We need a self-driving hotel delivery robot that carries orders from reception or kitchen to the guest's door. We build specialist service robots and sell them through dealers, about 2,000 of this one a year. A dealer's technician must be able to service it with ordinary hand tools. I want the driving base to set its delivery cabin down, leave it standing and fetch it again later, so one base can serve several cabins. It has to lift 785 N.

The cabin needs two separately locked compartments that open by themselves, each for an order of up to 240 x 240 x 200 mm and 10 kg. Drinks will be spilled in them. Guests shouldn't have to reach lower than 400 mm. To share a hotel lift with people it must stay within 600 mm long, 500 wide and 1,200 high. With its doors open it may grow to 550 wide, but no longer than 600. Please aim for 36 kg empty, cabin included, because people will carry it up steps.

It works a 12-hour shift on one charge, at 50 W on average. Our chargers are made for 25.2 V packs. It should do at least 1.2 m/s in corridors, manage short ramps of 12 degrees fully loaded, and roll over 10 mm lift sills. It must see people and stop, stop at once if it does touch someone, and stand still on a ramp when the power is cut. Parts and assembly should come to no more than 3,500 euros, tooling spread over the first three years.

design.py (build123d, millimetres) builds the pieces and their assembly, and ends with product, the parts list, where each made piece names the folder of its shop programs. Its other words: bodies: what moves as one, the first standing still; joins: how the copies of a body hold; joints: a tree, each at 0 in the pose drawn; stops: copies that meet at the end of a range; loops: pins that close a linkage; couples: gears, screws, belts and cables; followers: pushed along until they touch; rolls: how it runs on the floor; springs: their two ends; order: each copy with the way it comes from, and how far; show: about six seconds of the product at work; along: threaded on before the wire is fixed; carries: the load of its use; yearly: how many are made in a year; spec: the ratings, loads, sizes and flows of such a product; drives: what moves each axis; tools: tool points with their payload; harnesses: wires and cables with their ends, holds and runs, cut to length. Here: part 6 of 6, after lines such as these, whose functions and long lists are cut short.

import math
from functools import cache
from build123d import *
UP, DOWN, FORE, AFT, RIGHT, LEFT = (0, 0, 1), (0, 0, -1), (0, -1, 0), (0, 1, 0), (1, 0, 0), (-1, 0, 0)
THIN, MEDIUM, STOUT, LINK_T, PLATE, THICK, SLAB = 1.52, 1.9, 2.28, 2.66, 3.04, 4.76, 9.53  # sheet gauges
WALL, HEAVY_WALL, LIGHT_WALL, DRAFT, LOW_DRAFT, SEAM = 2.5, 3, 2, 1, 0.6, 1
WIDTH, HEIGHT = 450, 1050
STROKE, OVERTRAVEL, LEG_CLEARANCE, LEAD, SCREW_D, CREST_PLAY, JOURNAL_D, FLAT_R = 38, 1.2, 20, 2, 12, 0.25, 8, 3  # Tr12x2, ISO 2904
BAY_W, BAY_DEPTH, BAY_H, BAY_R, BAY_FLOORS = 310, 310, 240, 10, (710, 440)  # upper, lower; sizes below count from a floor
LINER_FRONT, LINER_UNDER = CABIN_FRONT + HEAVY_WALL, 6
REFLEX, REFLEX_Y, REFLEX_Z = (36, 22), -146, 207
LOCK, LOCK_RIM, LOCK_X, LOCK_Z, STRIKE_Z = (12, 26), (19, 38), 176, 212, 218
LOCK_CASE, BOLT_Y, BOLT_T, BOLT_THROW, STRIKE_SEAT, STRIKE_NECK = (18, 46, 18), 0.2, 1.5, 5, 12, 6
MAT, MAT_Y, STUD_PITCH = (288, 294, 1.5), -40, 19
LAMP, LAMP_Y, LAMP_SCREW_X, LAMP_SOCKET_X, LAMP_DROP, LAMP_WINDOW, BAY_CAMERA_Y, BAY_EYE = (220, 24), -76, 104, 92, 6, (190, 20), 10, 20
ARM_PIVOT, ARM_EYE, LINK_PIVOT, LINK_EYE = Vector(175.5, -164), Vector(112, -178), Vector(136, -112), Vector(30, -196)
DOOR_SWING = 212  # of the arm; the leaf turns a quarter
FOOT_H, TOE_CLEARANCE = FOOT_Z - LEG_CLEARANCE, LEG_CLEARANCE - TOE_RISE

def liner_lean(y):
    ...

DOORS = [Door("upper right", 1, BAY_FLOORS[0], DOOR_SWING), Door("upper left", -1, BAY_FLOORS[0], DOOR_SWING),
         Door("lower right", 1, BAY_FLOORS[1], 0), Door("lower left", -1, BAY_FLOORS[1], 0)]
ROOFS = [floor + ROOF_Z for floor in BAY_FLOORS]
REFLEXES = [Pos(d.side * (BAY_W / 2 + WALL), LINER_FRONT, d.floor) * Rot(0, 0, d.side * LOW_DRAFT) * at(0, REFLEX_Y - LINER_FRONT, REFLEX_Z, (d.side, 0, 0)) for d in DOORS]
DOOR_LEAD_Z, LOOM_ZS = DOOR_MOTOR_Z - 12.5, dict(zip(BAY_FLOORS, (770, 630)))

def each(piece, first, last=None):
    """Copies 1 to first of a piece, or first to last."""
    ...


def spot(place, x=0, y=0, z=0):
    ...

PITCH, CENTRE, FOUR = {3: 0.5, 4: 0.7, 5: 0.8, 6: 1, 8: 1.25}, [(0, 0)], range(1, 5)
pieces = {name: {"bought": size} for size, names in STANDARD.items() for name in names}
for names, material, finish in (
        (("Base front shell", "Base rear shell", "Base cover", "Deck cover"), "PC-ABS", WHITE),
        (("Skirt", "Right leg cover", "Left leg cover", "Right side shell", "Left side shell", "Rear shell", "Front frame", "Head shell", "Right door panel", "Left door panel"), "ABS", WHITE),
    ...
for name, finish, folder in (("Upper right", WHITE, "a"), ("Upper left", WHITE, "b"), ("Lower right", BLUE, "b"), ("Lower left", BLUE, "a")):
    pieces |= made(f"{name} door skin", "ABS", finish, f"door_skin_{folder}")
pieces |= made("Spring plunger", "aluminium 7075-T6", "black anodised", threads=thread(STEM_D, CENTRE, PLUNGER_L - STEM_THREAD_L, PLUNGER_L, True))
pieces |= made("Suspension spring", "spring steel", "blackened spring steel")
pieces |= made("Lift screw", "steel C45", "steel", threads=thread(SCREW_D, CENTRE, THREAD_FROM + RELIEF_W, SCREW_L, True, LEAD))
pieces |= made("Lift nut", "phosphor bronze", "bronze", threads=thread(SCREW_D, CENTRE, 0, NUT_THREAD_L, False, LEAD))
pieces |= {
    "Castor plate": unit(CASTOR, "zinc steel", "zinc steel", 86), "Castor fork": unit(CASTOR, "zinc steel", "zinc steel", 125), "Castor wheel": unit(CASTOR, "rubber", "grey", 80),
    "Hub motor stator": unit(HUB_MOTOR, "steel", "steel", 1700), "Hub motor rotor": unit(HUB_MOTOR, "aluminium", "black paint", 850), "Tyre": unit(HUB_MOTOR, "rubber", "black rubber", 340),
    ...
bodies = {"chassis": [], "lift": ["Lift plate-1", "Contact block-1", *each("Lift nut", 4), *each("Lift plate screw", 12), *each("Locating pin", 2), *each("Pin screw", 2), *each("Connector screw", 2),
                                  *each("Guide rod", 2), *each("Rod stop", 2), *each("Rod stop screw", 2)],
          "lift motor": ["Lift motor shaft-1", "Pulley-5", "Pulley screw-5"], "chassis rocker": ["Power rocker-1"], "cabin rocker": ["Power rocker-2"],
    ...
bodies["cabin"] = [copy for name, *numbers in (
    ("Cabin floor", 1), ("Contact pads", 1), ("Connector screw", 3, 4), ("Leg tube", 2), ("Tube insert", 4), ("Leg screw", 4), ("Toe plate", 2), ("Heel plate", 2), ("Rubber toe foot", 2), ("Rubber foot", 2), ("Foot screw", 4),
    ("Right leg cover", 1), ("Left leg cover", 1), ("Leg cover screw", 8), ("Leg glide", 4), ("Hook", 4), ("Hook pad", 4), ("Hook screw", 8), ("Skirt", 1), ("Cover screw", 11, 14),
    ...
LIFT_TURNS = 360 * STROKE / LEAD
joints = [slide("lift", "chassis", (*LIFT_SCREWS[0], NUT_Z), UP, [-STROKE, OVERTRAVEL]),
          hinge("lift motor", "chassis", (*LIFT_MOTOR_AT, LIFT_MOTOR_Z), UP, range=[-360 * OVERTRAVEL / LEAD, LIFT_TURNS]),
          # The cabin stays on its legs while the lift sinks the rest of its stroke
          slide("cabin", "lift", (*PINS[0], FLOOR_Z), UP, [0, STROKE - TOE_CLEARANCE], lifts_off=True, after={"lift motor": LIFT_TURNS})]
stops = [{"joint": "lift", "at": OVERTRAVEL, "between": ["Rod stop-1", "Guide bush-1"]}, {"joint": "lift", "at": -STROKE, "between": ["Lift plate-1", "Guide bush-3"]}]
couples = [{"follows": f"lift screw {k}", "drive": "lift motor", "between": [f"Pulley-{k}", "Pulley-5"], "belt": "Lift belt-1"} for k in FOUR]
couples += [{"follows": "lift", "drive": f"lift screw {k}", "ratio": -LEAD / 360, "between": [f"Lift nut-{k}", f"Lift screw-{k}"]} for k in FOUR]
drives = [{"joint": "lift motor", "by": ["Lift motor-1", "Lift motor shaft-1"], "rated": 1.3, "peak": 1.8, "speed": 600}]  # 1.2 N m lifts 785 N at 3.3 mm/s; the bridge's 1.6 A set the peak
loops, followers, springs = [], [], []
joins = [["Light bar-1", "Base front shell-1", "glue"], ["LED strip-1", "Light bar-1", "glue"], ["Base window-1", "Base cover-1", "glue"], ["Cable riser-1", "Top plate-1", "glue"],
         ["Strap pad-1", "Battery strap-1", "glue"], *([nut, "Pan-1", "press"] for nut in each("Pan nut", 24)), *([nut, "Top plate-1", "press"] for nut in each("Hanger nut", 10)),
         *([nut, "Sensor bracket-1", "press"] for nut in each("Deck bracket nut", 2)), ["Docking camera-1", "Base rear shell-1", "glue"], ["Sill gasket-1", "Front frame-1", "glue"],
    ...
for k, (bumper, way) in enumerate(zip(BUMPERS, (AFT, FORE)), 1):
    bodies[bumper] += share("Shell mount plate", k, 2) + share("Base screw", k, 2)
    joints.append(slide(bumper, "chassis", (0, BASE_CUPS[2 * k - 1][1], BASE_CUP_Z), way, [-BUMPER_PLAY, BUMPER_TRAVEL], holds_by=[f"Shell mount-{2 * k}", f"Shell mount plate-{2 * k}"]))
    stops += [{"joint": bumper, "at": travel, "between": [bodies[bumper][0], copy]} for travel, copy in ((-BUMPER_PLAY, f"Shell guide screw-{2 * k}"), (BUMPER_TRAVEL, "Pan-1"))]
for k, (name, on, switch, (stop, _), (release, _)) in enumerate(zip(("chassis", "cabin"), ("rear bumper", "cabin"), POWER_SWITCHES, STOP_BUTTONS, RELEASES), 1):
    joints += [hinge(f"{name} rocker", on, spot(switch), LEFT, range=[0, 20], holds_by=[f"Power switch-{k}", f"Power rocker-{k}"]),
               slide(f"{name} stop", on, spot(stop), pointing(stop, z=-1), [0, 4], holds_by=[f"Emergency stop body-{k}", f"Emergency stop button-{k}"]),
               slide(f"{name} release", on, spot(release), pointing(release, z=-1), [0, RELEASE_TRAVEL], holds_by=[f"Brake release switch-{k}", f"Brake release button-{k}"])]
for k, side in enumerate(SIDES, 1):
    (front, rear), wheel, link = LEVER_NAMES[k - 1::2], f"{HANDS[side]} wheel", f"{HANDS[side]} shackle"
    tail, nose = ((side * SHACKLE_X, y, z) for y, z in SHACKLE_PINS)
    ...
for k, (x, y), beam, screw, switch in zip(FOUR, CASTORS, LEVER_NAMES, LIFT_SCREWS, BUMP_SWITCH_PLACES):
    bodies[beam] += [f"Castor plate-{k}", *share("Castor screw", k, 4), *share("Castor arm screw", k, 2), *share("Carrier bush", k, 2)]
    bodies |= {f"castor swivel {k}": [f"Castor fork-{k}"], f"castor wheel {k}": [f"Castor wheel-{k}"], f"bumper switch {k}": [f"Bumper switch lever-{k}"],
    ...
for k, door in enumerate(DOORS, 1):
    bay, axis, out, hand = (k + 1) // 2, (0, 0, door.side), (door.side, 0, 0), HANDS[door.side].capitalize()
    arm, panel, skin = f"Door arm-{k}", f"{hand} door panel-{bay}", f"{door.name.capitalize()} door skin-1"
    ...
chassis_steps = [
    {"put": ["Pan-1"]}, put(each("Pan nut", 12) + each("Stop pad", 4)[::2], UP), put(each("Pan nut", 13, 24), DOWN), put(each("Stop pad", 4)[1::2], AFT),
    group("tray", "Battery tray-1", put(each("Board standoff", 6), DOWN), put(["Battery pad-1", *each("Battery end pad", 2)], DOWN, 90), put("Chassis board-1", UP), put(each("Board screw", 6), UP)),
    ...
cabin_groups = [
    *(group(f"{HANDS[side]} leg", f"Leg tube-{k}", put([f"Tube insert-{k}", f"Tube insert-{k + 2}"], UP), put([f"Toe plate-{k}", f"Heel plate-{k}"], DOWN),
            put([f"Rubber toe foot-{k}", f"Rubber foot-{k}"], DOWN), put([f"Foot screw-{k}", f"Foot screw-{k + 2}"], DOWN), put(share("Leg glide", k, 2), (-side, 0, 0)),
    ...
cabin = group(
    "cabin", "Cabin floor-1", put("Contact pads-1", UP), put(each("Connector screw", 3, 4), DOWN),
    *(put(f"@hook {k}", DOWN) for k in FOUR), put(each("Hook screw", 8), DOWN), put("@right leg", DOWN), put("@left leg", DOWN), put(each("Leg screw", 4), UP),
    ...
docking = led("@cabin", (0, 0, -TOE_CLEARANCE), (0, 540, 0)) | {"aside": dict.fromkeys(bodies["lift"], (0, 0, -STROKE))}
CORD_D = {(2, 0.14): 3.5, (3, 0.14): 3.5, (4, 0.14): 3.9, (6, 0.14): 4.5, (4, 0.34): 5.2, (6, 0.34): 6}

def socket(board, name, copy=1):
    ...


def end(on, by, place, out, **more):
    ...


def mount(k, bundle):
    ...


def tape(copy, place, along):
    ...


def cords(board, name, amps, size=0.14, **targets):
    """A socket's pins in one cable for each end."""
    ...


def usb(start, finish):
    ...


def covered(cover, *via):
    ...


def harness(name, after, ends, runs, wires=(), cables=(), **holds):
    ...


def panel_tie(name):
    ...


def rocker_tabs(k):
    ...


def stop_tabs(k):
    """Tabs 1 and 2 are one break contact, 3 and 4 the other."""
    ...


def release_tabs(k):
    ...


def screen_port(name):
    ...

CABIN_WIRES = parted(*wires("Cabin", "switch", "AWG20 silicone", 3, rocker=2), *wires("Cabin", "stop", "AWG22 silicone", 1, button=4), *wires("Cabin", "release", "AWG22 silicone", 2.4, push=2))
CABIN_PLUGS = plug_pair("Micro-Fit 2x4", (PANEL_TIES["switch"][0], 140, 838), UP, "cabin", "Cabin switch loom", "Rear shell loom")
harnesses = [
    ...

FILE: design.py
    harness("Upper camera lead", "Shelf screw-3", {"camera": end("Load camera-1", "JST GH 5", (0, BAY_CAMERA_Y + 12, ROOFS[0] - LAMP_DROP - 3.7), AFT, row=RIGHT), "port": screen_port("upper")},
            [["camera", 230, (20, 65, 964), (62, 66, 975), (64, 15, 986), "port"]], cables=[usb("camera", "port")]),
    harness("Cabin switch loom", "Back panel screw-1", {**{name: socket("Cabin", name) for name in ("switch", "stop", "release")}, "plug": CABIN_PLUGS[0]},
            [covered("sleeve", "switch", 245, (-5, 176, 630), (62, 172, 745), "panel"), covered("sleeve", "stop", 225, (40, 168, 630), (70, 165, 745), "panel"),
             covered("sleeve", "release", 245, (46, 176, 620), (74, 172, 745), "panel"), ["panel", 36, "plug"]], CABIN_WIRES[0], panel=panel_tie("switch")),
    harness("Rear shell loom", "Emergency stop contacts-2", {"plug": CABIN_PLUGS[1], "rocker": rocker_tabs(2), "button": stop_tabs(2), "push": release_tabs(2)},
            [covered("braid", "plug", 250, (100, 150, 878), (135, 158, 845), (125, 166, 795), (88, 175, 790), "wall"),
             ["wall", 85, (70, 152, 880), "rocker"], ["wall", 120, (30, 145, 876), "button"], ["wall", 175, (0, 160, 866), (-50, 142, 884), "push"]], CABIN_WIRES[1], wall=mount(22, 6.9)),
    *(harness(f"{name} lamp lead", "Shelf screw-3", {"lamp": socket("Cabin", f"lamp {k}"), "board": socket("Lamp", "supply", k)}, [covered("sleeve", "board", 45, "middle", 142, "edge", *way, "lamp")],
              [["+12V", "lamp.1", "board.1", "AWG26 red", 0.15], [f"LAMP{k}_K>GND", "lamp.2", "board.2", "AWG26 black", 0.15]],
              **{hold: tape(f"Shelf-{k}", (LAMP_SOCKET_X, y, ROOFS[k - 1] - THIN - 1.3), AFT) for hold, y in (("middle", -20), ("edge", 120))}, **more)
      for k, name, way, more in ((1, "Upper", [165, (90, 145, 950), "panel", 150, (40, 164, 735)], {"panel": panel_tie("lamp")}), (2, "Lower", [95, (72, 165, 712)], {})))]
for k, door in enumerate(DOORS, 1):
    side, floor, upper, title = door.side, door.floor, door.floor == BAY_FLOORS[0], door.name.capitalize()
    reflex_z, motor_l, lock_l, board_l, sensor_l = (745, 180, 250, 205, 305) if upper else (floor + REFLEX_Z, 225, 182, 180, 224)
    harnesses += [
        harness(f"{title} door loom", "Jamb screw-1",
                {"door": socket("Cabin", f"door {k}"), "motor": end(f"Door motor-{k}", "lead", (side * (ARM_PIVOT.X + 9), ARM_PIVOT.Y + 72.5, floor + DOOR_LEAD_Z), AFT),
                 "lock": end(f"Door lock-{k}", "lead", (side * LOCK_X, LINER_FRONT + LOCK_CASE[2], floor + LOCK_Z), AFT)},
                [["motor", 37, "low", motor_l, "rear"], ["lock", 121, "high", lock_l, "rear"],
                 covered("ties", "rear", board_l, (side * 168, 150, LOOM_ZS[floor]), (side * 80, 172, 700 if upper else 640), "door")],
                cables=cords("Cabin", f"door {k}", 0.4, motor=6, lock=4), low=mount(3 * k - 2, CORD_D[6, 0.14]), high=mount(3 * k - 1, CORD_D[4, 0.14]), rear=mount(3 * k, 7.2)),
        harness(f"{title} reflex lead", f"Reflex sensor-{k}", {"reflex": socket("Cabin", f"reflex {k}"), "sensor": end(f"Reflex sensor-{k}", "lead", spot(REFLEXES[k - 1], REFLEX[0] / 2 + 3, 0, 2), AFT)},
                [["sensor", sensor_l, "wall", 170, (side * 148, 145, reflex_z), (side * 80, 164, 712 if upper else 662), "reflex"]], cables=cords("Cabin", f"reflex {k}", 0.02, sensor=3),
                wall=tape(f"Liner-{2 - upper}", (side * (BAY_W / 2 + WALL - liner_lean(95) + 1.9), 95, reflex_z), AFT))]

UPPER, LOWER = ([f"{door.name} door" for door in pair] for pair in (DOORS[:2], DOORS[2:]))
UNLOCK, RELOCK = ({"move": {f"{door.name} bolt": throw for door in DOORS}, "seconds": 0.1} for throw in (BOLT_THROW, 0))
product = {
    "name": "Hotel delivery robot", "yearly": 2000,
    "pieces": pieces, "bodies": bodies, "joins": joins, "joints": joints, "stops": stops, "loops": loops, "couples": couples, "followers": followers, "springs": springs, "drives": drives,
    "rolls": {"along": FORE, "wheels": [["right wheel", "Tyre-1"], ["left wheel", "Tyre-2"], *([f"castor wheel {k}", f"Castor wheel-{k}"] for k in FOUR)]},
    "tools": [{"on": f"Mat-{k}", "at": (0, MAT_Y, floor), "payload_kg": 10} for k, floor in enumerate(BAY_FLOORS, 1)],
    "carries": [{"on": [mat], "newtons": 100} for mat in each("Mat", 2)],
    "order": [*chassis_steps, *cabin_groups, cabin, docking],
    "harnesses": harnesses,
    "show": [UNLOCK, {"move": dict.fromkeys(UPPER, -DOOR_SWING), "seconds": 1.4}, RELOCK, {"move": {"roll": 600}, "seconds": 1.5}, {"light": True, "seconds": 0.3},
             UNLOCK, {"move": dict.fromkeys(UPPER, 0) | dict.fromkeys(LOWER, DOOR_SWING), "seconds": 1.4}, {"move": dict.fromkeys(LOWER, 0), "seconds": 1.2}, RELOCK,
             {"move": {"lift motor": LIFT_TURNS * TOE_CLEARANCE / STROKE}, "seconds": 0.8}, {"move": {"lift motor": 0}, "seconds": 0.8}],
    "spec": {"size": [None, 535, HEIGHT], "grams": 36000, "volts": 25.2, "watts": 50, "run_hours": 12,
             "work": [{"drive": "lift motor", "by": "motor", "out": "lift", "travel": STROKE + OVERTRAVEL, "newtons": 785, "rated": 1800}],
             "loads": [{"on": "Lift plate-1", "newtons": 785, "way": DOWN}]}}
